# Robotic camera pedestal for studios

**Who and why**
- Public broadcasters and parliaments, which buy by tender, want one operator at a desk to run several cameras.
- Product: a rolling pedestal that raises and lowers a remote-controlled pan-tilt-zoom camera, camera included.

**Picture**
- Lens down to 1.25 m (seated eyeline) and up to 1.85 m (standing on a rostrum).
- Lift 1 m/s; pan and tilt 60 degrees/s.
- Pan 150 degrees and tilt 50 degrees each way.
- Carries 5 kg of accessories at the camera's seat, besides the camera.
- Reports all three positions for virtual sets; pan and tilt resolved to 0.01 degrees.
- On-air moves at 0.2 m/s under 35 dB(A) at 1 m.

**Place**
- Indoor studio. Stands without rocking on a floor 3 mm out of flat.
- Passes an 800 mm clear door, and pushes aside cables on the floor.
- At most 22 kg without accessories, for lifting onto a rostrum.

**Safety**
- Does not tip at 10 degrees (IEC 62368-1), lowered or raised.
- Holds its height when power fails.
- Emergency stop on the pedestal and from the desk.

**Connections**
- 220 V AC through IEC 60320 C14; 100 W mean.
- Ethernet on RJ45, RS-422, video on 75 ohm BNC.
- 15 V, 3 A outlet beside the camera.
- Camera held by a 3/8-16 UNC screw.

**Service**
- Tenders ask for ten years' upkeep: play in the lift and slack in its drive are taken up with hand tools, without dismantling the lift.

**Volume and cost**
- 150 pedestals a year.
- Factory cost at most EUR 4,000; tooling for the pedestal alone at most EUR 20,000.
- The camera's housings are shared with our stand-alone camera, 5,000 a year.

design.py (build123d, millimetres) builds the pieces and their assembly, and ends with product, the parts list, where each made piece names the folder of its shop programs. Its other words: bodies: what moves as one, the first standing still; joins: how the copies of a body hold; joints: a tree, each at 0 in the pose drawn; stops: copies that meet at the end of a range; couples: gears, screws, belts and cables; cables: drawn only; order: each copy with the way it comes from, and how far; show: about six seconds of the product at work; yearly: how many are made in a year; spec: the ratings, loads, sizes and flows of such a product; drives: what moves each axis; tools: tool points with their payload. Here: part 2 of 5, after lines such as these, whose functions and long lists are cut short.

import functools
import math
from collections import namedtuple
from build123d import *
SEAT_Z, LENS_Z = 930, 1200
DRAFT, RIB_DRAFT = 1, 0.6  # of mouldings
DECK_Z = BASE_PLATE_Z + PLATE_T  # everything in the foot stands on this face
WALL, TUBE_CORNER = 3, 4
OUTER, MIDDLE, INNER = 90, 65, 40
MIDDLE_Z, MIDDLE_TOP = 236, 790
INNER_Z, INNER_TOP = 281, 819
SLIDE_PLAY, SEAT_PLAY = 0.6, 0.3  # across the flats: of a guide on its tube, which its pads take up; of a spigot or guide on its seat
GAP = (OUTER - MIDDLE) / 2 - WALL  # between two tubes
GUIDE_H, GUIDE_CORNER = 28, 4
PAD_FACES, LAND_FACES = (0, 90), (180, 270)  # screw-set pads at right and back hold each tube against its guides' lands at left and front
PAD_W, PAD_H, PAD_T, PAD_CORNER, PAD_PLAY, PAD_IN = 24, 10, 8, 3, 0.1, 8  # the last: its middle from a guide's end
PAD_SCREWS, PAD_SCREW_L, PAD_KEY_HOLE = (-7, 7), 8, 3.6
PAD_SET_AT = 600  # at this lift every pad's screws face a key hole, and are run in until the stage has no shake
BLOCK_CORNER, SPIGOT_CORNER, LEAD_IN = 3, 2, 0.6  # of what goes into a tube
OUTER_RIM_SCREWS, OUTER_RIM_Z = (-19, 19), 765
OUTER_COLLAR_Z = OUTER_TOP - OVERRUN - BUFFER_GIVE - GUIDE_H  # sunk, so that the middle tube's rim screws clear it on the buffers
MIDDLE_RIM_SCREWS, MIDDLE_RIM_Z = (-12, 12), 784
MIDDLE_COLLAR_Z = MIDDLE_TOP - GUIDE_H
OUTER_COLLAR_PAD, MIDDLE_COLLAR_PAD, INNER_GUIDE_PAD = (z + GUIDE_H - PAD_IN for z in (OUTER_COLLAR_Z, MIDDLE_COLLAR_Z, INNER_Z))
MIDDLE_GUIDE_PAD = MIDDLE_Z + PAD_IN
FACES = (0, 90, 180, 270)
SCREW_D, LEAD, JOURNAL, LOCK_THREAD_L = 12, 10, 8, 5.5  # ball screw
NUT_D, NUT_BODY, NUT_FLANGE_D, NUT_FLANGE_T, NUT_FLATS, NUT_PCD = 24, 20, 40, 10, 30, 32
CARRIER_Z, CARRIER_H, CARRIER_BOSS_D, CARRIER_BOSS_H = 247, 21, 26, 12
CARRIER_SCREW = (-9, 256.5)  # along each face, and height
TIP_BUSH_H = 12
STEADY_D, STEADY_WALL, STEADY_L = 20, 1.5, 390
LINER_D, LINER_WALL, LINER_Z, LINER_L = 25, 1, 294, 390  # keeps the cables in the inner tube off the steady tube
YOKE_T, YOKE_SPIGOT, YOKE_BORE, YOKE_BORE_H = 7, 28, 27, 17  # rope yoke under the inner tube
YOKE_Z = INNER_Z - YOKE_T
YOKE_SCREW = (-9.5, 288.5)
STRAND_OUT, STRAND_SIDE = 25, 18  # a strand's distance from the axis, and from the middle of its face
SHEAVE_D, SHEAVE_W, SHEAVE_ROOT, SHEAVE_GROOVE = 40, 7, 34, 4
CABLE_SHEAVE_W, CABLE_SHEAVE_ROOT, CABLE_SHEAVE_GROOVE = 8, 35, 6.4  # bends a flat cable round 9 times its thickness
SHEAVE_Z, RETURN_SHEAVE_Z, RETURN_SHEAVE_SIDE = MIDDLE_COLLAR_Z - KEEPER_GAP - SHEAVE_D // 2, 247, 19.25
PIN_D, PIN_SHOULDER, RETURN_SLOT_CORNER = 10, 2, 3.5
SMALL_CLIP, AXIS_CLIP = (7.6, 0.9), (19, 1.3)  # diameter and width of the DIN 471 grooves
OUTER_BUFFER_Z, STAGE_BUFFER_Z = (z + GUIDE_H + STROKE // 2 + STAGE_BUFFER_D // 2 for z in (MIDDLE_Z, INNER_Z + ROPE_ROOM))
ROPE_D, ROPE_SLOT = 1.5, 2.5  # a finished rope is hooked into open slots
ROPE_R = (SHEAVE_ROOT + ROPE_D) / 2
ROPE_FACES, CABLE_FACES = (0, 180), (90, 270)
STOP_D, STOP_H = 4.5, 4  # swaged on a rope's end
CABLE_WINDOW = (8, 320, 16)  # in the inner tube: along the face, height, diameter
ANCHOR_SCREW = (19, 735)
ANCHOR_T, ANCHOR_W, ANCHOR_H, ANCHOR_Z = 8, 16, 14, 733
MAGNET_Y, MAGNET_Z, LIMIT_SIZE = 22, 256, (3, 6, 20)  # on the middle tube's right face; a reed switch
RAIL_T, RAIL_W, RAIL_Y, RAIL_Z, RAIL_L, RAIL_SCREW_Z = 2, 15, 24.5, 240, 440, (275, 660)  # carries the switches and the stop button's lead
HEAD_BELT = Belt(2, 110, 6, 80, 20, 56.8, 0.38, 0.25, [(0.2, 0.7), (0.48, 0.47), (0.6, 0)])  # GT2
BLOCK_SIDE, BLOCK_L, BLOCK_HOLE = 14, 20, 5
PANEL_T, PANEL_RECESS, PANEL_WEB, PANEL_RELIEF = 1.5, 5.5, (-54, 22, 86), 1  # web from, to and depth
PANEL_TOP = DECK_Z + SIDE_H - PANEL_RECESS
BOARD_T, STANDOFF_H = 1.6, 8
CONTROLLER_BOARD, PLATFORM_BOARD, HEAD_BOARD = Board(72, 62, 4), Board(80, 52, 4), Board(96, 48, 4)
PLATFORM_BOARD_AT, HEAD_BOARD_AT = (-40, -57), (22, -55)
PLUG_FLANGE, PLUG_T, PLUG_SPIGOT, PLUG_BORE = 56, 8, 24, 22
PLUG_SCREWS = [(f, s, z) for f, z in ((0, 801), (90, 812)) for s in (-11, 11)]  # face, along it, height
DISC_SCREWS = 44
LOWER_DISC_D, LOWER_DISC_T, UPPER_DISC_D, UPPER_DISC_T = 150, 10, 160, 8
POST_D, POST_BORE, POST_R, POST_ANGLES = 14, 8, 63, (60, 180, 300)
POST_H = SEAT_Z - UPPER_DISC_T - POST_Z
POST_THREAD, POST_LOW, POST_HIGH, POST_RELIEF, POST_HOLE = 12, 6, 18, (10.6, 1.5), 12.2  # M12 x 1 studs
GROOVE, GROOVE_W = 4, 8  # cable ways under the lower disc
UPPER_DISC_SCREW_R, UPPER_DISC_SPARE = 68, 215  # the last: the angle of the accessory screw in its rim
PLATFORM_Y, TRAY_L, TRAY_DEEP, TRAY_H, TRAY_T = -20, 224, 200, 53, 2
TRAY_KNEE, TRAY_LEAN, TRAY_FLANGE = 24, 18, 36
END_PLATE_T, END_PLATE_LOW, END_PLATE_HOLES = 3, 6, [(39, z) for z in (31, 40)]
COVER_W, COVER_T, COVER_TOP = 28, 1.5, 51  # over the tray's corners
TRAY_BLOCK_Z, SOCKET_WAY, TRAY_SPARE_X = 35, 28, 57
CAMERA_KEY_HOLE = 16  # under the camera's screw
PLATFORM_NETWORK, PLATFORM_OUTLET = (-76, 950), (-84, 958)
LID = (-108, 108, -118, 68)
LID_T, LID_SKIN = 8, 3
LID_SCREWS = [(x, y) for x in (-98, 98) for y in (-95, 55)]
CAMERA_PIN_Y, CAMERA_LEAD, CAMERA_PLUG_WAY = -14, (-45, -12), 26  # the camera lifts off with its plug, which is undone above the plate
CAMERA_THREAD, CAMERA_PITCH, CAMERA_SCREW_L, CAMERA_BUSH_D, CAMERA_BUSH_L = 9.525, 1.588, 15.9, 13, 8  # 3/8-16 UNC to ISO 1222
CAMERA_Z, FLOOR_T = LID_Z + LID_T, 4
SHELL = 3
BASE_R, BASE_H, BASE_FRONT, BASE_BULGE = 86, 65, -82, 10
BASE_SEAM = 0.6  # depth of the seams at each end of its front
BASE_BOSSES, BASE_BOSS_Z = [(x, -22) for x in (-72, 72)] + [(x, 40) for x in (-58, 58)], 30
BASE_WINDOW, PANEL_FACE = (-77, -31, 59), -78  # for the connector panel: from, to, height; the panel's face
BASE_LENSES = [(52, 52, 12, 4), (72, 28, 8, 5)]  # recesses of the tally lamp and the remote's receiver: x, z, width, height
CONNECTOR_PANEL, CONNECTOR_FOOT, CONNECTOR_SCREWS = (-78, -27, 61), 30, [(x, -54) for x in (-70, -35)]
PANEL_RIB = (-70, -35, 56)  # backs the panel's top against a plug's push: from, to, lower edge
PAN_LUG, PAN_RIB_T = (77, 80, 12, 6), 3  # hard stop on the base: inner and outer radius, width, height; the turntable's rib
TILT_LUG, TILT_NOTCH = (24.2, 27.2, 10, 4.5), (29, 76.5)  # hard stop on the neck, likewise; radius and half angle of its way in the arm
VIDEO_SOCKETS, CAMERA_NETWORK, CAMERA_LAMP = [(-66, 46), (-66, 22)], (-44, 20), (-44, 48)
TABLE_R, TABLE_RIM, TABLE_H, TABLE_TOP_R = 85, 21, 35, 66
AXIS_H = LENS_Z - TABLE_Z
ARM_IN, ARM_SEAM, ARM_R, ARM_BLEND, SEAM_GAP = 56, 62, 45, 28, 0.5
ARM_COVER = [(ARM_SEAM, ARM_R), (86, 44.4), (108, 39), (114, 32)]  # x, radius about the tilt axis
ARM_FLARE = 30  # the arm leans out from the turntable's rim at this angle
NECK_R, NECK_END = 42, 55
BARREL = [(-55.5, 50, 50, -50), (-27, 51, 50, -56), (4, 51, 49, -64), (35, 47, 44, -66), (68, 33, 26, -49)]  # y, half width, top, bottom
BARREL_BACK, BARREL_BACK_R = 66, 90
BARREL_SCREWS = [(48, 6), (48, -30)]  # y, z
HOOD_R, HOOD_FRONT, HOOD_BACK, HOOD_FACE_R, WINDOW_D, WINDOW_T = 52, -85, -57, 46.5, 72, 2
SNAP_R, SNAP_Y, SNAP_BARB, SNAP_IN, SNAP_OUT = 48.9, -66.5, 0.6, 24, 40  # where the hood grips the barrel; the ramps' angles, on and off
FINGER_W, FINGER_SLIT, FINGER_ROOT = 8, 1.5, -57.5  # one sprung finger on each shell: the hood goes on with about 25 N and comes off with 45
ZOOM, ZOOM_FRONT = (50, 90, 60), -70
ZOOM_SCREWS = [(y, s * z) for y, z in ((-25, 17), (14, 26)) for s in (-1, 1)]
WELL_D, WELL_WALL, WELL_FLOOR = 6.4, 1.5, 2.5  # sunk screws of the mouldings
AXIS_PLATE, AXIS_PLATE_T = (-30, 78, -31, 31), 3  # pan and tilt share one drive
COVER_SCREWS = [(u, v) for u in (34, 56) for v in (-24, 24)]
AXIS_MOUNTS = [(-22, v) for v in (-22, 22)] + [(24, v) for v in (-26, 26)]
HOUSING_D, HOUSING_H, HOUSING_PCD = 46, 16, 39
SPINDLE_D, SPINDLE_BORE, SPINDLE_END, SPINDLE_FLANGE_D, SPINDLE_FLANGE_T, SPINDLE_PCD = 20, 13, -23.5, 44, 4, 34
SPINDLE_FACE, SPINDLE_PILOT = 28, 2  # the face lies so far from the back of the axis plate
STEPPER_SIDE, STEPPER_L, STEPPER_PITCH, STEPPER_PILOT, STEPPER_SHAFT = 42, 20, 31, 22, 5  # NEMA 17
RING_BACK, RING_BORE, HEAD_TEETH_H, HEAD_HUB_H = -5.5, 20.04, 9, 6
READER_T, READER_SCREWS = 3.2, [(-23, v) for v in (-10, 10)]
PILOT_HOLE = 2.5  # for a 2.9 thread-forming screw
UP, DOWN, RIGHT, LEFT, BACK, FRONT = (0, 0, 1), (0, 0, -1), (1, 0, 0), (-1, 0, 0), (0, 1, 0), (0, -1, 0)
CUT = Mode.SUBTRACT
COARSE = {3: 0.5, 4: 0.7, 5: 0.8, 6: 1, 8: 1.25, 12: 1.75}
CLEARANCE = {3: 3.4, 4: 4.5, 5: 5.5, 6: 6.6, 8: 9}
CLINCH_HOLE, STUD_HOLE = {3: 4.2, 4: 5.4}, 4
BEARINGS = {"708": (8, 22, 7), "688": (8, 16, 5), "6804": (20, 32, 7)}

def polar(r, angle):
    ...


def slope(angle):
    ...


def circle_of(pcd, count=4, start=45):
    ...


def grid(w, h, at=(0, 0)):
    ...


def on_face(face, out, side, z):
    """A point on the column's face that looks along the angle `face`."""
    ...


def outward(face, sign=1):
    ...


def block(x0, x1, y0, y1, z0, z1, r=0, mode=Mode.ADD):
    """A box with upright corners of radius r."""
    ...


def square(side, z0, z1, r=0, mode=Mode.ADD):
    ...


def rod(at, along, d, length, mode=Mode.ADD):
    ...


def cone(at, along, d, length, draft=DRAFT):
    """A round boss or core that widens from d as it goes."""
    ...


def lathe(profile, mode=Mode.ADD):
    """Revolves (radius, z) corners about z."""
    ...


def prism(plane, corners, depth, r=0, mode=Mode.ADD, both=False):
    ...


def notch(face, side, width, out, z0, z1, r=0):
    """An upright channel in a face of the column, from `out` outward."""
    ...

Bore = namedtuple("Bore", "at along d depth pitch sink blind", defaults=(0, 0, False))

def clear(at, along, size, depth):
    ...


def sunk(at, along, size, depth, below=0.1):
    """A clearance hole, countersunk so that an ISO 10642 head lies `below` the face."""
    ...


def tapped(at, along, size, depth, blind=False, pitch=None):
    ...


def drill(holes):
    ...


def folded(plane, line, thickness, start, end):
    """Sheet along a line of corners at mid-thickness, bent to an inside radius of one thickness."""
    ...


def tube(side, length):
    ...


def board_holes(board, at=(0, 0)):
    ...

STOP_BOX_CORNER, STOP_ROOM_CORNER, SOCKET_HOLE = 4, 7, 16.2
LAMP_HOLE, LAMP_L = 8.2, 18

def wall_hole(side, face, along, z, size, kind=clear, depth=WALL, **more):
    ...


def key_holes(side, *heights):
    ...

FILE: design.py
PIN_SPOTS = [(f, 0, SHEAVE_Z) for f in ROPE_FACES] + [(90, RETURN_SHEAVE_SIDE, RETURN_SHEAVE_Z)] + [(f, 0, SHEAVE_Z) for f in CABLE_FACES]  # face, along it, height
RETURN_SLOT = (STRAND_OUT - 4, STRAND_OUT + 4, RETURN_SHEAVE_Z + SHEAVE_D / 2 + 2)
MIDDLE_RIM_HOLES = [wall_hole(MIDDLE, f, s, MIDDLE_RIM_Z - MIDDLE_Z, 4) for f in LAND_FACES for s in MIDDLE_RIM_SCREWS]
PIN_HOLES = [wall_hole(MIDDLE, f, s, z - MIDDLE_Z, 4, sunk, below=0.2) for f, s, z in PIN_SPOTS]
STAGE_BUFFER_HOLES = [wall_hole(MIDDLE, f, 0, STAGE_BUFFER_Z - MIDDLE_Z, 4, sunk, below=0.2) for f in ROPE_FACES]
MIDDLE_TUBE_HOLES = MIDDLE_RIM_HOLES + PIN_HOLES + STAGE_BUFFER_HOLES + key_holes(MIDDLE, MIDDLE_COLLAR_PAD - MIDDLE_Z, INNER_GUIDE_PAD + PAD_SET_AT // 2 - MIDDLE_Z)
MIDDLE_TUBE_HOLES += [wall_hole(MIDDLE, f, CARRIER_SCREW[0], CARRIER_SCREW[1] - MIDDLE_Z, 5) for f in FACES]


def make_middle_tube():
    y0, y1, top = RETURN_SLOT
    with BuildPart() as middle:
        tube(MIDDLE, MIDDLE_TOP - MIDDLE_Z)
        with BuildSketch(Plane.YZ.offset(-MIDDLE / 2)):  # the return sheave reaches through here
            with Locations(((y0 + y1) / 2, 0)):
                RectangleRounded(y1 - y0, 2 * (top - MIDDLE_Z), RETURN_SLOT_CORNER)
        extrude(amount=WALL + 1, mode=CUT)
        drill(MIDDLE_TUBE_HOLES)
    return middle.part


INNER_TUBE_HOLES = [wall_hole(INNER, f, YOKE_SCREW[0], YOKE_SCREW[1] - INNER_Z, 4) for f in FACES]
INNER_TUBE_HOLES += [wall_hole(INNER, f, CABLE_WINDOW[0], CABLE_WINDOW[1] - INNER_Z, CABLE_WINDOW[2], Bore) for f in CABLE_FACES]
INNER_TUBE_HOLES += [wall_hole(INNER, f, s, z - INNER_Z, 4, sunk) for f, s, z in PLUG_SCREWS]


def make_inner_tube():
    with BuildPart() as inner:
        tube(INNER, INNER_TOP - INNER_Z)
        drill(INNER_TUBE_HOLES)
    return inner.part


Sleeve = namedtuple("Sleeve", "tube outside_play inside_play pad_z")  # the tube that it surrounds; its plays lie at right and back
OUTER_COLLAR, MIDDLE_COLLAR = Sleeve(MIDDLE, SEAT_PLAY, SLIDE_PLAY, OUTER_COLLAR_PAD - OUTER_COLLAR_Z), Sleeve(INNER, SEAT_PLAY, SLIDE_PLAY, MIDDLE_COLLAR_PAD - MIDDLE_COLLAR_Z)
MIDDLE_GUIDE, INNER_GUIDE = Sleeve(MIDDLE, SLIDE_PLAY, SEAT_PLAY, MIDDLE_GUIDE_PAD - MIDDLE_Z), Sleeve(INNER, SLIDE_PLAY, SEAT_PLAY, INNER_GUIDE_PAD - INNER_Z)


def pad_plane(face, out, z):
    return Plane(on_face(face, out, 0, z), outward(face + 90), outward(face))


def guide(size):
    """An acetal sleeve between two tubes, with lead-ins at both ends. It fills their gap at left and front, and has a window for a pad at right and back."""
    inside, outside = size.tube / 2, size.tube / 2 + GAP
    with BuildPart() as sleeve:
        block(*(-outside, outside - size.outside_play) * 2, 0, GUIDE_H, BLOCK_CORNER)
        block(*(-inside, inside + size.inside_play) * 2, 0, GUIDE_H, GUIDE_CORNER, CUT)
        chamfer(sleeve.edges().filter_by(Plane.XY), LEAD_IN)
        for face in PAD_FACES:
            with BuildSketch(pad_plane(face, inside, size.pad_z)) as window:
                RectangleRounded(PAD_W + PAD_PLAY, PAD_H + PAD_PLAY, PAD_CORNER)
            extrude(window.sketch, GAP, mode=CUT)
    return sleeve.part


PAD_HOLES = [tapped((x, 0, PAD_T), DOWN, 6, PAD_T) for x in PAD_SCREWS]


def make_guide_pad():  # its two set screws stand on the tube that its sleeve is fixed to
    with BuildPart() as pad:
        block(-PAD_W / 2, PAD_W / 2, -PAD_H / 2, PAD_H / 2, 0, PAD_T, PAD_CORNER)
        chamfer(pad.edges().group_by(Axis.Z)[-1], LEAD_IN)
        drill(PAD_HOLES)
    return pad.part


def collar_holes(side, spots, z):
    return [wall_hole(side - 2 * WALL, f, s, z, 4, tapped, GAP) for f in LAND_FACES for s in spots]


OUTER_COLLAR_HOLES = collar_holes(OUTER, OUTER_RIM_SCREWS, OUTER_RIM_Z - OUTER_COLLAR_Z)
MIDDLE_COLLAR_HOLES = collar_holes(MIDDLE, MIDDLE_RIM_SCREWS, MIDDLE_RIM_Z - MIDDLE_COLLAR_Z)


def make_outer_collar():
    with BuildPart() as collar:
        add(guide(OUTER_COLLAR))
        drill(OUTER_COLLAR_HOLES)
    return collar.part


def make_middle_collar():
    with BuildPart() as collar:
        add(guide(MIDDLE_COLLAR))
        drill(MIDDLE_COLLAR_HOLES)
    return collar.part


GUIDE_SINK, LIMIT_CHANNEL, STRAND_WAY = 0.4, 36.3, 7


def guide_holes(size, along, z, d):
    return [wall_hole(size.tube + 2 * (GAP - SLIDE_PLAY * (f in PAD_FACES)), f, along, z, d, sunk, GAP, below=GUIDE_SINK) for f in FACES]


MIDDLE_GUIDE_HOLES = guide_holes(MIDDLE_GUIDE, CARRIER_SCREW[0], CARRIER_SCREW[1] - MIDDLE_Z, 5) + [Bore((LIMIT_CHANNEL, MAGNET_Y, MAGNET_Z - MIDDLE_Z), LEFT, 6.1, 3.8)]
INNER_GUIDE_HOLES = guide_holes(INNER_GUIDE, YOKE_SCREW[0], YOKE_SCREW[1] - INNER_Z, 4)
RETURN_INNER, RETURN_OUTER = RETURN_SHEAVE_SIDE - ROPE_R, RETURN_SHEAVE_SIDE + ROPE_R


def make_middle_guide():
    with BuildPart() as sleeve:
        add(guide(MIDDLE_GUIDE))
        notch(0, RAIL_Y, RAIL_W + 3, LIMIT_CHANNEL, 0, GUIDE_H, 3.1)  # passes the switch rail
        block(-40, -26, 17, MIDDLE / 2 + SEAT_PLAY, 0, GUIDE_H, 3.1, CUT)  # room for the return sheave
        drill(MIDDLE_GUIDE_HOLES)
    return sleeve.part


def make_inner_guide():
    with BuildPart() as sleeve:
        add(guide(INNER_GUIDE))
        for f, side in [(f, -STRAND_SIDE) for f in FACES] + [(f, STRAND_SIDE) for f in ROPE_FACES]:
            notch(f, side, STRAND_WAY, STRAND_OUT - 3.5, 0, GUIDE_H, 3.1)
        drill(INNER_GUIDE_HOLES)
    return sleeve.part


CARRIER_SIDE = MIDDLE - 2 * WALL - SEAT_PLAY
CARRIER_UNDER_HOLES = [tapped((x, y, 0), UP, 4, 12, True) for x, y in circle_of(NUT_PCD)]
CARRIER_SIDE_HOLES = [wall_hole(CARRIER_SIDE, f, CARRIER_SCREW[0], CARRIER_SCREW[1] - CARRIER_Z, 5, tapped, 10, blind=True) for f in FACES]
STEADY_SEAT, NUT_SEAT = STEADY_D + 0.1, NUT_D + 0.1


def make_nut_carrier():
    top = CARRIER_H + CARRIER_BOSS_H
    with BuildPart() as carrier:
        square(CARRIER_SIDE, 0, CARRIER_H, BLOCK_CORNER)
        chamfer(carrier.edges().group_by(Axis.Z)[-1], LEAD_IN)
        rod((0, 0, CARRIER_H), UP, CARRIER_BOSS_D, CARRIER_BOSS_H)
        for f in FACES:
            notch(f, -STRAND_SIDE, STRAND_WAY, STRAND_OUT - 4, 0, CARRIER_H, 3.4)
        block(-MIDDLE, 3, STRAND_OUT - 5, MIDDLE, 0, CARRIER_H, 3.4, CUT)  # room for the return sheave
        lathe([(0, 0), (NUT_SEAT / 2 + 0.4, 0), (NUT_SEAT / 2, 0.4), (NUT_SEAT / 2, NUT_BODY + 0.5), (STEADY_SEAT / 2, NUT_BODY + 0.5), (STEADY_SEAT / 2, top - 0.4), (STEADY_SEAT / 2 + 0.4, top), (0, top)], CUT)
        drill(CARRIER_UNDER_HOLES + CARRIER_SIDE_HOLES)
    return carrier.part


def make_steady_tube():
    r, bore = STEADY_D / 2, STEADY_D / 2 - STEADY_WALL
    with BuildPart() as steady:
        lathe([(bore, 0), (r, 0), (r, STEADY_L - LEAD_IN), (r - LEAD_IN, STEADY_L), (bore, STEADY_L)])
    return steady.part


def make_cable_liner():
    with BuildPart() as liner:
        rod((0, 0, 0), UP, LINER_D, LINER_L)
        rod((0, 0, 0), UP, LINER_D - 2 * LINER_WALL, LINER_L, CUT)
    return liner.part


TIP_BUSH_R, TIP_BUSH_BORE = STEADY_D / 2 - STEADY_WALL - 0.15, JOURNAL + 0.1


def make_tip_bush():
    with BuildPart() as bush:
        rod((0, 0, 0), UP, 2 * TIP_BUSH_R, TIP_BUSH_H)
        chamfer(bush.edges().filter_by(GeomType.CIRCLE), LEAD_IN)
        rod((0, 0, 0), UP, TIP_BUSH_BORE, TIP_BUSH_H, CUT)
    return bush.part


SPIGOT, YOKE_SIDE = INNER - 2 * WALL - SEAT_PLAY, MIDDLE - 2 * WALL - 1
ROPE_ENDS, RETURN_END = [on_face(f, STRAND_OUT, ROPE_R, 0)[:2] for f in ROPE_FACES], (-RETURN_INNER, STRAND_OUT)
YOKE_SLOTS = [(f, ROPE_R) for f in ROPE_FACES] + [(90, RETURN_INNER)]  # face, along it
YOKE_SEATS = [Bore((x, y, 0), UP, STOP_D + 0.5, STOP_H) for x, y in ROPE_ENDS] + [Bore((*RETURN_END, YOKE_T), DOWN, STOP_D + 0.5, STOP_H)]
YOKE_SIDE_HOLES = [wall_hole(SPIGOT, f, YOKE_SCREW[0], YOKE_SCREW[1] - YOKE_Z, 4, tapped, 9.5, blind=True) for f in FACES]
LINER_SEAT, YOKE_THROAT = LINER_D + 0.05, LINER_D - 2 * LINER_WALL


def make_rope_yoke():
    top, r = YOKE_T + YOKE_SPIGOT, LINER_SEAT / 2
    with BuildPart() as yoke:
        square(YOKE_SIDE, 0, YOKE_T, BLOCK_CORNER)
        square(SPIGOT, YOKE_T, top, SPIGOT_CORNER)
        chamfer(yoke.edges().group_by(Axis.Z)[-1], LEAD_IN)
        lathe([(0, 0), (YOKE_BORE / 2, 0), (YOKE_BORE / 2, YOKE_BORE_H), (YOKE_THROAT / 2, YOKE_BORE_H), (YOKE_THROAT / 2, LINER_Z - YOKE_Z), (r, LINER_Z - YOKE_Z), (r, top - 0.4), (r + 0.4, top), (0, top)], CUT)
        for f in FACES:
            notch(f, -STRAND_SIDE, STRAND_WAY, STRAND_OUT - 4, 0, YOKE_T, 3.4)
        for f, side in YOKE_SLOTS:
            notch(f, side, ROPE_SLOT, STRAND_OUT - ROPE_SLOT / 2, 0, YOKE_T, 1.2)
        drill(YOKE_SEATS + YOKE_SIDE_HOLES)
    return yoke.part


SHEAVE_MID, SHEAVE_SEAT = PIN_SHOULDER + BEARINGS["688"][2] / 2, BEARINGS["688"][1] - 0.01


def sheave_blank(width):
    w, seat, r = width / 2, BEARINGS["688"][2] / 2, SHEAVE_SEAT / 2
    lathe([(r - 1, -w), (SHEAVE_D / 2, -w), (SHEAVE_D / 2, w), (r + 0.3, w), (r, w - 0.3), (r, -seat), (r - 1, -seat)])


def make_sheave():
    with BuildPart() as sheave:
        sheave_blank(SHEAVE_W)
        with BuildSketch(Plane.XZ):
            with Locations((SHEAVE_ROOT / 2 + 5, 0)):
                SlotOverall(10, SHEAVE_GROOVE)
        revolve(axis=Axis.Z, mode=CUT)
    return sheave.part


def make_cable_sheave():
    with BuildPart() as sheave:
        sheave_blank(CABLE_SHEAVE_W)
        with BuildSketch(Plane.XZ):
            with Locations((CABLE_SHEAVE_ROOT / 2 + 5, 0)):
                Rectangle(10, CABLE_SHEAVE_GROOVE)
        revolve(axis=Axis.Z, mode=CUT)
    return sheave.part


def clip_seat(d, z, groove, width, end):
    """A shaft's corners from a circlip's groove at z to its chamfered end."""
    return [(d / 2, z), (groove / 2, z), (groove / 2, z + width), (d / 2, z + width), (d / 2, end - 0.3), (d / 2 - 0.3, end)]


PIN_CLIP = PIN_SHOULDER + BEARINGS["688"][2]
PIN_L = PIN_CLIP + 1.7
PIN_SOCKET, PIN_SOCKET_DEEP = 5, 2.5  # a hexagon key holds the pin while its screw is tightened


def make_sheave_pin():
    with BuildPart() as pin:
        floor = PIN_L - PIN_SOCKET_DEEP
        lathe([(2, 0), (PIN_D / 2, 0), (PIN_D / 2, PIN_SHOULDER), (4, PIN_SHOULDER), *clip_seat(8, PIN_CLIP, *SMALL_CLIP, PIN_L), (2.4, PIN_L), (2.4, floor), (2, floor - 0.24)])
        with BuildSketch(Plane.XY.offset(floor)):
            RegularPolygon(PIN_SOCKET / 2, 6, major_radius=False)
        extrude(amount=PIN_SOCKET_DEEP, mode=CUT)
    return pin.part


ANCHOR_Y = (ANCHOR_SCREW[0] + STRAND_OUT) / 2
ANCHOR_X = WALL + ANCHOR_T / 2 - OUTER / 2
ANCHOR_HOLES = [tapped((-ANCHOR_T / 2, ANCHOR_SCREW[0] - ANCHOR_Y, ANCHOR_SCREW[1] - ANCHOR_Z), RIGHT, 4, ANCHOR_T)]
ANCHOR_SLOT_Y, ANCHOR_SLOT_DEEP = STRAND_OUT - ANCHOR_Y, OUTER / 2 - WALL - RETURN_OUTER + 1  # the tube's wall closes it


def make_rope_anchor():
    with BuildPart() as anchor:
        Box(ANCHOR_T, ANCHOR_W, ANCHOR_H)
        block(-ANCHOR_T / 2, ANCHOR_SLOT_DEEP - ANCHOR_T / 2, ANCHOR_SLOT_Y - ROPE_SLOT / 2, ANCHOR_SLOT_Y + ROPE_SLOT / 2, -ANCHOR_H, ANCHOR_H, 0, CUT)
        drill(ANCHOR_HOLES)
    return anchor.part


# ================================================================ riser and platform
PLUG_TOP_HOLES = [tapped((x, y, PLUG_T), DOWN, 5, PLUG_T) for x, y in grid(DISC_SCREWS, DISC_SCREWS)]
PLUG_SIDE_HOLES = [wall_hole(SPIGOT, f, s, z - INNER_TOP, 4, tapped, 6.5, blind=True) for f, s, z in PLUG_SCREWS]
PLUG_SIDE_HOLES += [wall_hole(PLUG_FLANGE, 270, 6, PLUG_T / 2, 4, tapped, 9, blind=True)]


def make_column_plug():
    with BuildPart() as plug:
        square(PLUG_FLANGE, 0, PLUG_T, BLOCK_CORNER)
        square(SPIGOT, -PLUG_SPIGOT, 0, SPIGOT_CORNER)
        chamfer(plug.edges().group_by(Axis.Z)[0], LEAD_IN)
        rod((0, 0, PLUG_T), DOWN, PLUG_BORE, PLUG_T + PLUG_SPIGOT, CUT)
        drill(PLUG_TOP_HOLES + PLUG_SIDE_HOLES)
    return plug.part


POSTS = [polar(POST_R, a) for a in POST_ANGLES]
LOWER_DISC_HOLES = [tapped((x, y, LOWER_DISC_T), DOWN, POST_THREAD, LOWER_DISC_T, pitch=1) for x, y in POSTS]
LOWER_DISC_HOLES += [sunk((*hole.at[:2], LOWER_DISC_T), DOWN, 5, LOWER_DISC_T) for hole in PLUG_TOP_HOLES]


def make_lower_disc():
    with BuildPart() as disc:
        rod((0, 0, 0), UP, LOWER_DISC_D, LOWER_DISC_T)
        with BuildSketch():  # cable ways to the posts
            Circle(PLUG_BORE / 2)
            with PolarLocations(POST_R / 2, 3, POST_ANGLES[0]):
                SlotCenterToCenter(POST_R, GROOVE_W)
        extrude(amount=GROOVE, mode=CUT)
        drill(LOWER_DISC_HOLES)
    return disc.part


UPPER_DISC_SCREWS = circle_of(2 * UPPER_DISC_SCREW_R, 3, 0)
UPPER_DISC_HOLES = [Bore((x, y, 0), UP, POST_HOLE, UPPER_DISC_T) for x, y in POSTS] + [clear((x, y, 0), UP, 4, UPPER_DISC_T) for x, y in UPPER_DISC_SCREWS]
UPPER_DISC_HOLES += [wall_hole(UPPER_DISC_D, UPPER_DISC_SPARE, 0, UPPER_DISC_T / 2, 4, tapped, 9.5, blind=True)]


def make_upper_disc():
    with BuildPart() as disc:
        rod((0, 0, 0), UP, UPPER_DISC_D, UPPER_DISC_T)
        rod((0, 0, 0), UP, 2 * POST_R - 26, UPPER_DISC_T, CUT)
        drill(UPPER_DISC_HOLES)
    return disc.part


def stud(length):
    """Corners of a post's threaded end, from its shoulder: relief, thread, chamfer."""
    r, (d, width) = POST_THREAD / 2, POST_RELIEF
    return [(POST_D / 2, 0), (d / 2, 0), (d / 2, width), (r, width), (r, length - LEAD_IN), (r - LEAD_IN, length), (POST_BORE / 2, length)]


def make_riser_post():
    with BuildPart() as post:
        lathe([(r, -z) for r, z in stud(POST_LOW)[::-1]] + [(r, POST_H + z) for r, z in stud(POST_HIGH)])
    return post.part


TRAY_SIDE = TRAY_DEEP / 2 - TRAY_T / 2
TRAY_HALF = [(TRAY_SIDE - TRAY_KNEE * slope(TRAY_LEAN), TRAY_T / 2), (TRAY_SIDE, TRAY_T / 2 + TRAY_KNEE), (TRAY_SIDE, TRAY_H - TRAY_T / 2), (TRAY_DEEP / 2 - TRAY_FLANGE, TRAY_H - TRAY_T / 2)]
TRAY_BLOCKS = grid(TRAY_L - BLOCK_SIDE, TRAY_DEEP - 2 * TRAY_T - BLOCK_SIDE, (0, PLATFORM_Y))
TRAY_SCREW_Z = TRAY_BLOCK_Z + BLOCK_HOLE
TRAY_SPARE = (TRAY_SPARE_X, PLATFORM_Y - TRAY_DEEP / 2, TRAY_SCREW_Z)


def make_platform_tray():
    with BuildPart() as tray:
        folded(Plane.YZ, [(PLATFORM_Y - y, z) for y, z in TRAY_HALF[::-1]] + [(PLATFORM_Y + y, z) for y, z in TRAY_HALF], TRAY_T, -TRAY_L / 2, TRAY_L / 2)
        drill([Bore((x, y, 0), UP, POST_THREAD + 0.5, TRAY_T) for x, y in POSTS])
        drill([Bore((0, 0, 0), UP, CAMERA_KEY_HOLE, TRAY_T), Bore(TRAY_SPARE, BACK, CLINCH_HOLE[4], TRAY_T)])
        drill([Bore((x, y, 0), UP, CLINCH_HOLE[4], TRAY_T) for x, y in UPPER_DISC_SCREWS])
        drill([Bore((x, y, 0), UP, CLINCH_HOLE[3], TRAY_T) for x, y in board_holes(PLATFORM_BOARD, PLATFORM_BOARD_AT)])
        drill([Bore((x, y, TRAY_H), DOWN, CLINCH_HOLE[4], TRAY_T) for x, y in LID_SCREWS])
        with BuildSketch(Plane.XY.offset(TRAY_H)):  # lets a socket reach the rear post's nut
            with Locations((POSTS[0][0], POSTS[0][1] - SOCKET_WAY / 2)):
                SlotOverall(2 * SOCKET_WAY, SOCKET_WAY, rotation=90)
        extrude(amount=-TRAY_T, mode=CUT)
        for x, s in grid(TRAY_L - BLOCK_SIDE, 2):
            drill([clear((x, PLATFORM_Y + s * TRAY_DEEP / 2, TRAY_SCREW_Z), (0, -s, 0), 4, TRAY_T)])
    return tray.part


def corner_cover(end):
    """Lies on the tray's back wall at the end where x has the sign `end`, and follows its knee."""
    out = (TRAY_T + COVER_T) / 2
    y, knee = TRAY_SIDE + out, TRAY_HALF[1][1] - out * slope(TRAY_LEAN / 2)
    with BuildPart() as cover:
        folded(Plane.YZ, [(y, COVER_TOP), (y, knee), (y - (knee - END_PLATE_LOW) * slope(TRAY_LEAN), END_PLATE_LOW)], COVER_T, *sorted((end * (TRAY_L / 2 - COVER_W), end * TRAY_L / 2)))
        drill([clear((end * (TRAY_L - BLOCK_SIDE) / 2, TRAY_DEEP / 2, TRAY_SCREW_Z), BACK, 4, COVER_T)])
    return cover.part


def make_left_corner_cover():
    return corner_cover(1)


def make_right_corner_cover():
    return corner_cover(-1)


def end_plate(socket):
    """Lies in the plane of y and z, as it stands on the platform's end."""
    with BuildPart() as plate:
        with BuildSketch(Plane.YZ):
            with Locations((PLATFORM_Y, (END_PLATE_LOW + TRAY_H) / 2)):
                RectangleRounded(TRAY_DEEP + 4, TRAY_H - END_PLATE_LOW, 4)
            with Locations((socket[0], socket[1] - SEAT_Z)):
                Circle(SOCKET_HOLE / 2, mode=CUT)
            with Locations([(y, TRAY_BLOCK_Z - BLOCK_HOLE) for x, y in TRAY_BLOCKS[:2]]):
                Circle(CLEARANCE[4] / 2, mode=CUT)
            with Locations(END_PLATE_HOLES):
                Circle(CLEARANCE[3] / 2, mode=CUT)
        extrude(amount=END_PLATE_T)
    return plate.part


def make_left_end_plate():
    return end_plate(PLATFORM_NETWORK)


def make_right_end_plate():
    return end_plate(PLATFORM_OUTLET)


LID_HOLES = [sunk((x, y, LID_T), DOWN, 4, LID_T) for x, y in LID_SCREWS]
LID_HOLES += [Bore((0, 0, LID_T), DOWN, 10, LID_T), Bore((*CAMERA_LEAD, LID_T), DOWN, CAMERA_PLUG_WAY, LID_T)]  # 3/8-16 UNC camera screw
LID_PIN_HOLE = Bore((0, CAMERA_PIN_Y, LID_T), DOWN, 4.97, LID_T)


def make_camera_plate():
    with BuildPart() as lid:
        block(*LID, 0, LID_T, 6)
        for s in (-1, 1):
            for y0, y1 in ((LID[2] + 8, -32), (-26, LID[3] - 8)):
                block(*sorted((s * 10, s * 90)), y0, y1, 0, LID_T - LID_SKIN, 10, CUT)
        drill(LID_HOLES + [LID_PIN_HOLE])
    return lid.part


# ================================================================ camera
def base_plan(inset):
    """The camera base in plan: round at the back, with a bowed front."""
    r, front = BASE_R - inset, BASE_FRONT + inset
    with BuildSketch() as plan:
        with BuildLine():
            ThreePointArc((-r, front), (0, front - BASE_BULGE), (r, front))
            Line((r, front), (r, 0))
            ThreePointArc((r, 0), (0, r), (-r, 0))
            Line((-r, 0), (-r, front))
        make_face()
        fillet(plan.vertices().group_by(Axis.Y)[0], 8 - inset)
    return plan.sketch


CAMERA_FLOOR_HOLES = [sunk((x, y, 0), UP, 4, FLOOR_T) for x, y in BASE_BOSSES] + [tapped((x, y, 0), UP, 3, FLOOR_T) for x, y in CONNECTOR_SCREWS]
CAMERA_BUSH_HOLE, BUSH_KNURL_R = Bore((0, 0, 0), UP, CAMERA_BUSH_D, FLOOR_T), CAMERA_BUSH_D / 2 + 0.02
FLOOR_STANDOFF_HOLES = [Bore((x, y, 0), UP, CLINCH_HOLE[3], FLOOR_T) for x, y in board_holes(HEAD_BOARD, HEAD_BOARD_AT)]

def make_camera_floor():
    with BuildPart() as floor:
        extrude(base_plan(0), FLOOR_T, dir=UP)
        drill([Bore((0, CAMERA_PIN_Y, 0), UP, 5.4, FLOOR_T), Bore((*CAMERA_LEAD, 0), UP, SOCKET_HOLE, FLOOR_T)])
        drill(CAMERA_FLOOR_HOLES + FLOOR_STANDOFF_HOLES + [CAMERA_BUSH_HOLE])
    return floor.part


def make_connector_panel():
    t, (x0, x1, top) = PANEL_T, CONNECTOR_PANEL
    with BuildPart() as panel:
        folded(Plane.YZ, [(PANEL_FACE + t / 2, top), (PANEL_FACE + t / 2, t / 2), (PANEL_FACE + CONNECTOR_FOOT, t / 2)], t, x0, x1)
        drill([Bore((x, PANEL_FACE, z), BACK, d, t) for (x, z), d in [(p, 10.3) for p in VIDEO_SOCKETS] + [(CAMERA_NETWORK, SOCKET_HOLE), (CAMERA_LAMP, LAMP_HOLE)]])
        drill([clear((x, y, 0), UP, 3, t) for x, y in CONNECTOR_SCREWS])
    return panel.part


MOUNT_DROP = SPINDLE_FACE - 1 - AXIS_PLATE_T  # from a shell's outer face to the axis plate
INSERT_L, INSERT_HOLE = {3: 6, 4: 8}, {3: 4.05, 4: 5.08}  # heat-set inserts, and the mouths of their tapered holes


def boss_pin(at, along, hole, length):
    return cone(at, along, hole, length, -RIB_DRAFT)


def screw_boss(at, along, d, hole, length, within):
    """A drafted boss from its end at `at` to the wall `length` away, cored down to that wall."""
    add(cone(at, along, d, length + 2 * SHELL, RIB_DRAFT) & within)
    add(boss_pin(at, along, hole, length), mode=CUT)


def stub(x, y, w, h, plane, height):
    """A drafted rib or lug that stands on a plane."""
    with BuildSketch(plane) as root:
        with Locations((x, y)):
            Rectangle(w, h)
    return extrude(root.sketch, abs(height), dir=plane.z_dir * math.copysign(1, height), taper=DRAFT, mode=Mode.PRIVATE)


def well_pin(at, along):
    """The room of a sunk screw's shank and head."""
    return cone(Vector(at) + Vector(along) * WELL_FLOOR, along, WELL_D, 60) + Solid.make_cylinder(CLEARANCE[3] / 2, WELL_FLOOR, Plane(at, z_dir=along))


def well(at, along, within):
    """A screw sunk from the skin to a floor at `at`; `along` points out."""
    add(cone(at, along, WELL_D + 2 * WELL_WALL, 60) & within)
    add(well_pin(at, along), mode=CUT)


@functools.cache
def base_body(inset):
    with BuildPart() as body:
        extrude(base_plan(inset), BASE_H - inset, dir=UP, taper=DRAFT)
        fillet(body.edges().group_by(Axis.Z)[-1], 3.6 - inset)
    return body.part


def base_lenses():
    with BuildPart() as lenses:
        for x, z, w, h in BASE_LENSES:
            with BuildSketch(Plane.XZ.offset(BASE_BULGE * (1 - (x / BASE_R) ** 2) - BASE_FRONT - z * slope(DRAFT) - 1.2)):
                with Locations((x, z)):
                    RectangleRounded(w, h, 1.5)
            extrude(amount=50)
    return lenses.part


def base_seams():
    """V grooves where the bowed front meets the corners; they lean with the wall."""
    with BuildPart() as seams:
        for corner in base_plan(0).vertices().group_by(Axis.Y)[0]:
            with BuildSketch(Plane.XY.offset(-1)) as groove:
                with Locations((corner.X, corner.Y)):
                    RegularPolygon(BASE_SEAM, 4)
            extrude(groove.sketch, BASE_H + 2, dir=(-math.copysign(0.2, corner.X) * slope(DRAFT), slope(DRAFT), 1))
    return seams.part


def base_window(depth):
    x0, x1, top = BASE_WINDOW
    lean = top * slope(3)
    with BuildPart() as window:
        prism(Plane.XZ.offset(-PANEL_FACE), [(x0, 0), (x1, 0), (x1 - lean, top), (x0 + lean, top)], depth)
    return window.part


def make_camera_base():
    roof, core = BASE_H - SHELL, base_body(SHELL / 2)
    with BuildPart() as base:
        add(base_body(0))
        add(base_body(SHELL), mode=CUT)
        with BuildSketch(Plane.XY.offset(roof + 1)) as rib:  # closes the gap beside the connector panel
            with Locations((BASE_WINDOW[1] + 2.5, PANEL_FACE - 0.3)):
                Rectangle(3, 20, align=(Align.CENTER, Align.MAX))
        add(extrude(rib.sketch, roof + 1, dir=DOWN, taper=RIB_DRAFT, mode=Mode.PRIVATE) & core)
        add(base_window(20), mode=CUT)
        x0, x1, edge = PANEL_RIB
        add(stub((x0 + x1) / 2, PANEL_FACE + PANEL_T + 1.3, x1 - x0, 2, Plane.XY.offset(roof), edge - roof))
        r0, r1, width, height = PAN_LUG
        add(stub(0, (r0 + r1) / 2, width, r1 - r0, Plane.XY.offset(BASE_H), height))
        for x, y in BASE_BOSSES:
            screw_boss((x, y, BASE_BOSS_Z), UP, 9, INSERT_HOLE[4], roof - BASE_BOSS_Z, core)
        for u, v in AXIS_MOUNTS:
            screw_boss((v, u, BASE_H - MOUNT_DROP), UP, 6.2, PILOT_HOLE, MOUNT_DROP - SHELL, core)
        rod((0, 0, BASE_H), DOWN, HOUSING_D + 2, SHELL, CUT)
        add(base_lenses(), mode=CUT)
        add(base_seams(), mode=CUT)
    return base.part


def arm_section(x, r):
    """The arm seen along the tilt axis: round about the axis, with drafted flanks."""
    foot = r + (AXIS_H - 10) * slope(DRAFT)
    with BuildSketch(Plane.YZ.offset(x)) as section:
        with BuildLine():
            (y, z), up = polar(r, DRAFT), AXIS_H
            ThreePointArc((y, up + z), (0, up + r), (-y, up + z))
            Polyline((-y, up + z), (-foot, 10), (foot, 10), (y, up + z))
        make_face()
    return section.sketch


@functools.cache
def dome(inset, bottom=0):
    """The turntable, `inset` inside its skin."""
    rim, shoulder, top = TABLE_R - inset, TABLE_RIM - 0.4 * inset, TABLE_H - inset
    with BuildPart() as body:
        with BuildSketch(Plane.XZ):
            with BuildLine():
                edge = rim - shoulder * slope(DRAFT)
                Polyline((TABLE_TOP_R, top), (0, top), (0, bottom), (rim - bottom * slope(DRAFT), bottom), (edge, shoulder))
                RadiusArc((edge, shoulder), (TABLE_TOP_R, top), inset - 24)
            make_face()
        revolve(axis=Axis.Z)
    return body.part


@functools.cache
def arm_root(inset, end):
    """The arm's inner side as far as x = end: it sweeps up out of the turntable."""
    r, top, face, knee = ARM_R - inset, TABLE_H - inset, ARM_IN + inset, TABLE_H + ARM_BLEND
    start, sky = ARM_IN - ARM_BLEND, AXIS_H + ARM_R + 5
    with BuildPart() as root:
        loft([arm_section(x, radius) for x, radius in ((start - 2, r - 5), (ARM_IN - 1 + 0.4 * inset, r - 5), (ARM_IN + 4 + 0.4 * inset, r), (end + 1, r))], ruled=True)
        with BuildSketch(Plane.XZ):
            with BuildLine():
                RadiusArc((start, top), (face, knee), -ARM_BLEND - inset)
                Polyline((face, knee), (face + (sky - knee) * slope(RIB_DRAFT), sky), (end, sky), (end, 12 + inset), (start, 12 + inset), (start, top))
            make_face()
        extrude(amount=ARM_R + 10, both=True, mode=Mode.INTERSECT)
    return root.part


def arm_way(inset=SHELL):
    """The room in the arm's root, which opens the turntable's top for the cables."""
    return arm_root(inset, TABLE_R) & (cone((0, 0, 0), UP, 2 * (TABLE_R - inset), TABLE_H + 2, -6) + cone((0, 0, TABLE_H + 1), UP, 2 * TABLE_R, 200))


SPINDLE_BOSSES = circle_of(SPINDLE_PCD)
ARM_RIB_X, ARM_RIB_Z, ARM_RIB_T = (44, 76), (44, 66, 113), 2.6  # from, to; foot, knee, top


def arm_ribs():
    """Stiffen the arm from its root to the lower bosses of the tilt drive; they have draft sideways, and below the knee downward."""
    (x0, x1), (foot, knee, top) = ARM_RIB_X, ARM_RIB_Z
    half = [(ARM_RIB_T / 2 - (knee - foot) * slope(RIB_DRAFT), foot), (ARM_RIB_T / 2, knee), (ARM_RIB_T / 2, top)]
    with BuildPart() as ribs:
        with BuildSketch(Plane.YZ.offset(x0)) as roots:
            with Locations([(v, 0) for u, v in AXIS_MOUNTS[2:]]):
                Polygon(*half, *[(-y, z) for y, z in half[::-1]], align=None)
        extrude(roots.sketch, x1 - x0, dir=RIGHT, taper=RIB_DRAFT)
        prism(Plane.XZ, [(x0, foot), (ARM_SEAM, foot), (x1, knee), (x1, top), (x0, top)], ARM_R, mode=Mode.INTERSECT, both=True)
        add(arm_root(SHELL / 2, TABLE_R), mode=Mode.INTERSECT)
    return ribs.part


def arm_opening():
    """Passes the tilt spindle; the ends of its wider part are the tilt's hard stops."""
    r, half = TILT_NOTCH
    with BuildPart() as opening:
        with BuildSketch(Plane((ARM_IN - 1, 0, AXIS_H), BACK, RIGHT)):
            Circle(r)
            Polygon((0, 0), *[polar(2 * r, a - 90) for a in (-half, 0, half)], align=None, mode=Mode.INTERSECT)
            Circle(HOUSING_D / 2 + 1)
        extrude(amount=2 * SHELL)
    return opening.part


def make_turntable():
    roof, rib_top, core = TABLE_H - SHELL, TABLE_H + 2, dome(SHELL / 2)
    with BuildPart() as table:
        add(dome(0))
        add(arm_root(0, ARM_SEAM))
        add(dome(SHELL, -1), mode=CUT)
        add(arm_way(), mode=CUT)
        with BuildSketch(Plane.XY.offset(rib_top)) as ribs:  # their inner edges centre the spindle
            with PolarLocations(SPINDLE_D / 2 + 0.15 - rib_top * slope(RIB_DRAFT), 4, 45):
                Rectangle(TABLE_R, 2, align=(Align.MIN, Align.CENTER))
        under = cone((0, 0, -1), UP, SPINDLE_FLANGE_D - 4, rib_top + 2, 73)
        add(extrude(ribs.sketch, rib_top, dir=DOWN, taper=RIB_DRAFT, mode=Mode.PRIVATE) & (core + arm_root(SHELL / 2, ARM_SEAM)) & under)
        add(arm_ribs())
        add(stub(0, -PAN_LUG[0] - 5, PAN_RIB_T, 12, Plane.XY.offset(roof), -roof) & core)
        for x, y in SPINDLE_BOSSES:
            screw_boss((x, y, 0), UP, 7.6, INSERT_HOLE[3], roof, core)
        for u, v in AXIS_MOUNTS:
            screw_boss((ARM_IN + MOUNT_DROP, v, AXIS_H - u), LEFT, 6.2, PILOT_HOLE, MOUNT_DROP - SHELL - 1, arm_root(SHELL / 2, TABLE_R))
        add(arm_opening(), mode=CUT)
    return table.part


@functools.cache
def cover_body(inset):
    """The arm's outer side, which flares out from the turntable's rim."""
    rows = [(x - inset * share, r - inset * (1 - share / 2)) for (x, r), share in zip(ARM_COVER, (1, 0, 0.4, 1))]
    reach = TABLE_R - inset / math.cos(math.radians(ARM_FLARE)) - TABLE_RIM * slope(ARM_FLARE)
    with BuildPart() as body:
        loft([arm_section(x, r) for x, r in [(ARM_SEAM - 1 - inset, ARM_R - inset), *rows[1:]]], ruled=True)
        add(cone((0, 0, 0), UP, 2 * reach, 200, ARM_FLARE), mode=Mode.INTERSECT)
    return body.part


COVER_WELLS = [(NECK_END + SPINDLE_FACE, -v, AXIS_H - u) for u, v in COVER_SCREWS]


def make_arm_cover():
    with BuildPart() as cover:
        add(cover_body(0))
        add(cover_body(SHELL), mode=CUT)
        add(dome(-SEAM_GAP), mode=CUT)
        block(0, ARM_SEAM + SEAM_GAP, -TABLE_R, TABLE_R, 0, 200, 0, CUT)
        for at in COVER_WELLS:
            well(at, RIGHT, cover_body(SHELL / 2))
    return cover.part


@functools.cache
def barrel_body(inset):
    sections = []
    for y, half, top, bottom in BARREL:
        ease = inset * (1 + 0.2 * (y > 50))
        with BuildSketch(Plane.XZ.offset(-y)) as section:
            with Locations((0, (top + bottom) / 2)):
                Ellipse(half - ease, (top - bottom) / 2 - ease)
        sections.append(section.sketch)
    with BuildPart() as body:
        loft(sections)
        rod((0, BARREL_BACK - BARREL_BACK_R, -80), UP, 2 * (BARREL_BACK_R - inset), 160, Mode.INTERSECT)
        add(cone((NECK_END - inset, 0, 0), LEFT, 2 * (NECK_R - inset), NECK_END - 10 - inset))
    return body.part


SNAP_CREST, SPIGOT_BORE_R = SNAP_R - SNAP_BARB, SNAP_R - 2.5
SPIGOT_NOSE_R = SNAP_CREST - 0.15  # passes inside the hood's bead
SPIGOT_END, SPIGOT_R = SNAP_Y - 4, (SPIGOT_NOSE_R + SPIGOT_BORE_R) / 2  # its end is a ridge, so that it draws sideways


def spigot(nose):
    """The barrel's front end, with these corners on its outside."""
    y, r = BARREL[0][:2]
    with BuildPart() as end:
        with BuildSketch(Plane.ZY):
            Polygon((r, y), (SNAP_R, HOOD_BACK), *nose, (SPIGOT_NOSE_R, SPIGOT_END + 0.6), (SPIGOT_R, SPIGOT_END), (SPIGOT_BORE_R, SPIGOT_END + 0.6), (SPIGOT_BORE_R, HOOD_BACK), (r - SHELL, y), align=None)
        revolve(axis=Axis.Y)
    return end.part


def finger_slits():
    length = FINGER_ROOT - SPIGOT_END + 2
    return [stub(FINGER_ROOT + 0.3 - length / 2, z * (FINGER_W + FINGER_SLIT) / 2, length, FINGER_SLIT, Plane.YZ.offset(x * (SNAP_R + 1)), -x * 5) for x, z in grid(2, 2)]


def fingered_spigot():
    nose, rise, foot = SPIGOT_NOSE_R, SNAP_R - SPIGOT_NOSE_R, SNAP_Y + 0.13
    crest = foot - rise / slope(SNAP_OUT)
    barb = [(nose, foot), (SNAP_R, crest), (SNAP_R, crest - 0.6), (nose, crest - 0.6 - rise / slope(SNAP_IN))]
    fingers = Solid.make_box(2 * HOOD_R, 20, FINGER_W + FINGER_SLIT, Plane((-HOOD_R, FINGER_ROOT - 20, -(FINGER_W + FINGER_SLIT) / 2)))
    with BuildPart() as end:
        add(spigot([(SNAP_R, SNAP_Y + 3.5), (nose, SNAP_Y + 1.8)]) - fingers)
        add(spigot([(SNAP_R, FINGER_ROOT), (nose, FINGER_ROOT - 1), *barb]) & fingers)
        for slit in finger_slits():
            add(slit, mode=CUT)
    return end.part


@functools.cache
def barrel_shell():
    with BuildPart() as shell:
        add(barrel_body(0))
        add(barrel_body(SHELL), mode=CUT)
        add(fingered_spigot())
    return shell.part


ZOOM_WELLS, BARREL_WELLS = [(ZOOM[0] / 2, y, z) for y, z in ZOOM_SCREWS], [(0, y, z) for y, z in BARREL_SCREWS]
NECK_BOSS, SEAM_BOSS = 9, 37


def make_right_barrel_shell():
    core = barrel_body(SHELL / 2)
    with BuildPart() as half:
        add(barrel_shell())
        split(bisect_by=Plane.YZ, keep=Keep.TOP)
        for at in BARREL_WELLS:
            screw_boss(at, RIGHT, 7.6, INSERT_HOLE[3], SEAM_BOSS, core)
        for at in ZOOM_WELLS:
            well(at, RIGHT, core)
        for y, z in SPINDLE_BOSSES:
            add(cone((NECK_END - NECK_BOSS, y, z), RIGHT, 7.6, NECK_BOSS - 1))
            add(boss_pin((NECK_END, y, z), LEFT, INSERT_HOLE[3], NECK_BOSS), mode=CUT)
        rod((NECK_END, 0, 0), LEFT, SPINDLE_D + 0.2, SHELL, CUT)
        r0, r1, width, height = TILT_LUG
        add(stub(0, -(r0 + r1) / 2, width, r1 - r0, Plane.YZ.offset(NECK_END), height))
    return half.part


def make_left_barrel_shell():
    with BuildPart() as half:
        add(barrel_shell())
        split(bisect_by=Plane.YZ, keep=Keep.BOTTOM)
        for at in BARREL_WELLS:
            well(at, LEFT, barrel_body(SHELL / 2))
    return half.part


WINDOW_Y, WINDOW_SEAT, HOOD_STOP_R = HOOD_FRONT + 6, WINDOW_D / 2 + 0.2, 29
HOOD_SKIN = [(HOOD_R, HOOD_BACK), (HOOD_R - 0.3, HOOD_FRONT + 13), (HOOD_FACE_R, HOOD_FRONT), (HOOD_FACE_R - 3, HOOD_FRONT), (WINDOW_SEAT + 0.1, WINDOW_Y - 0.5), (WINDOW_SEAT, WINDOW_Y + WINDOW_T), (HOOD_STOP_R, WINDOW_Y + WINDOW_T)]


def make_lens_hood():
    back, grip = WINDOW_Y + WINDOW_T + 2.2, SNAP_R + 0.15
    bead = [(grip, SNAP_Y - (grip - SNAP_CREST) / slope(SNAP_OUT)), (SNAP_CREST, SNAP_Y), (SNAP_CREST, SNAP_Y + 0.4), (grip + 0.05, SNAP_Y + 0.4 + (grip + 0.05 - SNAP_CREST) / slope(SNAP_IN))]  # ramped on both sides, so that it strips off its core
    with BuildPart() as hood:
        with BuildSketch():
            Polygon(*HOOD_SKIN, (HOOD_STOP_R + 0.1, back), (WINDOW_SEAT + 2.2, back), (WINDOW_SEAT + 2.5, WINDOW_Y + 0.8), (HOOD_FACE_R - 1.9, HOOD_FRONT + 2.6), (grip - 0.2, HOOD_FRONT + 13.6), *bead, (grip + 0.3, HOOD_BACK), align=None)
        revolve(axis=Axis.Y)
    return hood.part


# ================================================================ the drive that pan and tilt share
STEPPER_HOLES = grid(STEPPER_PITCH, STEPPER_PITCH, (HEAD_BELT.centres, 0))
AXIS_PLATE_HOLES = [sunk((x, y, 0), UP, 3, AXIS_PLATE_T) for x, y in circle_of(HOUSING_PCD)] + [tapped((x, y, 0), UP, 3, AXIS_PLATE_T) for x, y in READER_SCREWS + COVER_SCREWS]


def make_axis_plate():
    with BuildPart() as plate:
        block(*AXIS_PLATE, 0, AXIS_PLATE_T, 6)
        with BuildSketch():
            Circle(14.5)
            with Locations((HEAD_BELT.centres, 0)):
                SlotOverall(STEPPER_PILOT + 2.5, STEPPER_PILOT + 0.5)
            with Locations(STEPPER_HOLES):  # the belt is tightened along these
                SlotOverall(CLEARANCE[3] + 2, CLEARANCE[3])
            with Locations(AXIS_MOUNTS):
                Circle(CLEARANCE[3] / 2)
        extrude(amount=AXIS_PLATE_T, mode=CUT)
        drill(AXIS_PLATE_HOLES)
    return plate.part


HOUSING_SEAT = 2 * BEARINGS["6804"][2]
HOUSING_HOLES = [tapped((x, y, 0), UP, 3, 7, True) for x, y in circle_of(HOUSING_PCD)]
HOUSING_R = (BEARINGS["6804"][1] - 0.01) / 2
HOUSING_INSIDE = [(HOUSING_R + 0.4, 0), (HOUSING_R, 0.4), (HOUSING_R, HOUSING_SEAT), (14.5, HOUSING_SEAT), (14.5, HOUSING_H)]


def make_bearing_housing():
    with BuildPart() as housing:
        lathe(HOUSING_INSIDE + [(HOUSING_D / 2, HOUSING_H), (HOUSING_D / 2, 0)])
        drill(HOUSING_HOLES)
    return housing.part


SPINDLE_SHOULDER, SPINDLE_NECK_R = AXIS_PLATE_T + HOUSING_SEAT, 11.5
PULLEY_BACK = RING_BACK - HEAD_TEETH_H - HEAD_HUB_H
SPINDLE_CLIP = PULLEY_BACK - 0.3  # room for the stack's tolerances; the pulley is pushed home and set
SPINDLE_HOLES = [clear((x, y, SPINDLE_FACE), DOWN, 3, SPINDLE_FLANGE_T) for x, y in circle_of(SPINDLE_PCD)]
FLAT = 0.5  # depth of the flats that set screws bear on


def make_axis_spindle():
    r, under, pilot = SPINDLE_D / 2, SPINDLE_FACE - SPINDLE_FLANGE_T, SPINDLE_FACE + SPINDLE_PILOT
    with BuildPart() as spindle:
        end = [(x, -z) for x, z in clip_seat(SPINDLE_D, -SPINDLE_CLIP, *AXIS_CLIP, -SPINDLE_END)][::-1]
        lathe([(SPINDLE_BORE / 2, SPINDLE_END), *end, (r, SPINDLE_SHOULDER), (SPINDLE_NECK_R, SPINDLE_SHOULDER), (SPINDLE_NECK_R, under), (SPINDLE_FLANGE_D / 2, under),
               (SPINDLE_FLANGE_D / 2, SPINDLE_FACE), (r, SPINDLE_FACE), (r, pilot - 0.4), (r - 0.4, pilot), (SPINDLE_BORE / 2, pilot)])
        block(r - FLAT, r + 1, -r, r, PULLEY_BACK + 0.5, PULLEY_BACK + HEAD_HUB_H - 0.5, 0, CUT)
        drill(SPINDLE_HOLES)
    return spindle.part


def board(size):
    with BuildPart() as blank:
        block(-size.w / 2, size.w / 2, -size.h / 2, size.h / 2, 0, BOARD_T)
        drill([Bore((x, y, 0), UP, 3.2, BOARD_T) for x, y in board_holes(size)])
    return blank.part


def make_controller_board():
    return board(CONTROLLER_BOARD)


def make_platform_board():
    return board(PLATFORM_BOARD)


def make_head_board():
    return board(HEAD_BOARD)


# ================================================================ bought parts
HEADS = {"ISO4762": {3: (5.5, 3), 4: (7, 4), 5: (8.5, 5), 6: (10, 6), 8: (13, 8), CAMERA_THREAD: (14.3, 9.5)}, "ISO7380": {3: (5.7, 1.65), 4: (7.6, 2.2), 5: (9.5, 2.75), 6: (10.5, 3.3)}}
KEYS = {"ISO4762": {3: 2.5, 4: 3, 5: 4, 6: 5, 8: 6, CAMERA_THREAD: 7.94}, "ISO4026": {3: 1.5, 4: 2, 6: 3}}
LOW_KEYS = {3: 2, 4: 2.5, 5: 3, 6: 4}


@functools.cache
def screw(standard, d, length):
    r, lead = d / 2, min(0.12 * d, 0.6)
    shank = [(0, -length), (r - lead, -length), (r, lead - length)]
    with BuildPart() as part:
        if standard == "ISO4762":
            w, top = HEADS[standard][d]
            lathe(shank + [(r, 0), (w / 2, 0), (w / 2, 0.9 * top), (0.45 * w, top), (0, top)])
        elif standard == "ISO7380":
            w, top = HEADS[standard][d]
            lathe(shank + [(r, 0), (w / 2, 0), (w / 2, 0.15 * top), (0.45 * w, 0.42 * top), (0.35 * w, 0.75 * top), (0.22 * w, top), (0, top)])
        elif standard == "ISO10642":
            top = 0
            lathe(shank + [(r, -0.62 * d), (1.12 * d, 0), (0, 0)])
        elif standard == "ISO4026":
            top = 0
            lathe(shank + [(r, 0), (0, 0)])
        else:
            top = 2.4
            lathe([(0, -length), (0.3, -length), (r, 2.3 - length), (r, 0), (2.75, 0), (2.75, 1.4), (1.8, top), (0, top)])
        with BuildSketch(Plane.XY.offset(top)):
            if standard == "TAPPING":
                Rectangle(3, 0.7)
                Rectangle(0.7, 3)
            else:
                RegularPolygon(KEYS.get(standard, LOW_KEYS)[d] / 2, 6, major_radius=False)
        extrude(amount=-0.4 * d, mode=CUT)
    return part.part


@functools.cache
def nut(d, flats, height, collar=0):
    with BuildPart() as part:
        with BuildSketch():
            RegularPolygon(flats / 2, 6, major_radius=False)
        extrude(amount=height)
        ease = 0.06 * flats
        lathe([(0, 0), (flats / 2, 0), (0.6 * flats, 1.6 * ease), (0.6 * flats, height - 1.6 * ease), (flats / 2, height), (0, height)], Mode.INTERSECT)
        if collar:
            lathe([(0, height), (0.47 * flats, height), (0.4 * flats, height + collar), (0, height + collar)])
        rod((0, 0, 0), UP, d, height + collar, CUT)
    return part.part


@functools.cache
def turned_part(*profile):
    with BuildPart() as part:
        lathe(profile)
    return part.part


def ring(bore, outside, z0, z1):
    return turned_part((bore / 2, z0), (outside / 2, z0), (outside / 2, z1), (bore / 2, z1))


def cable_bush(hole, length, bore=None):
    """Pushed into a hole from z = 0 down, as far as its rim."""
    r, inside = hole / 2, (bore or hole - 2) / 2
    return turned_part((inside, -length), (r, -length), (r, 0), (r + 1, 0), (r + 1, 1), (inside, 1))


PILLAR_THREAD, PANEL_PILLAR_L = 8, PANEL_TOP - PANEL_T - DECK_Z


def hexagon_pillar(length):
    flats, r, pitch = 7, 2, COARSE[4]
    with BuildPart() as pillar:
        rod((0, 0, 0), UP, 1.18 * flats, length)
        chamfer(pillar.edges().filter_by(GeomType.CIRCLE), 0.08 * flats)
        with BuildSketch():
            RegularPolygon(flats / 2, 6, major_radius=False, rotation=30)
        extrude(amount=length, mode=Mode.INTERSECT)
        rod((0, 0, length), DOWN, 2 * r, PILLAR_THREAD, CUT)
        rod((0, 0, 0), DOWN, 2 * r - 1.3 * pitch, 1.5 * pitch)
        rod((0, 0, -1.5 * pitch), DOWN, 2 * r, PILLAR_THREAD - 1.5 * pitch)
        chamfer(pillar.edges().group_by(Axis.Z)[0], 0.6 * pitch)
    return pillar.part


def parallel_key(size):
    with BuildPart() as key:
        with BuildSketch():
            SlotOverall(size.length, size.side)
        extrude(amount=size.side)
        chamfer(key.edges().filter_by(Plane.XY), 0.2 if size.side < 4 else 0.3)
    return key.part


def key_seat(size, shaft_d, hub_z=0):
    """The floor of a keyway on a shaft's +x side, under a pulley whose hub face is at hub_z."""
    return Plane((shaft_d / 2 - size.in_shaft, 0, hub_z + size.at), UP, RIGHT)


def keyway(size, shaft_d, hub_z):
    with BuildSketch(key_seat(size, shaft_d, hub_z)) as way:
        SlotOverall(size.length, size.side)
    extrude(way.sketch, size.side, mode=CUT)


def clinch_nut(d, outside, height):
    shank = CLINCH_HOLE[d] / 2
    return turned_part((d / 2, -0.9), (shank, -0.9), (shank, 0), (outside / 2, 0), (outside / 2, height), (d / 2, height))


def inner_ring(name):
    d, outside, w = BEARINGS[name]
    return ring(d, d + 0.32 * (outside - d), 0, w)
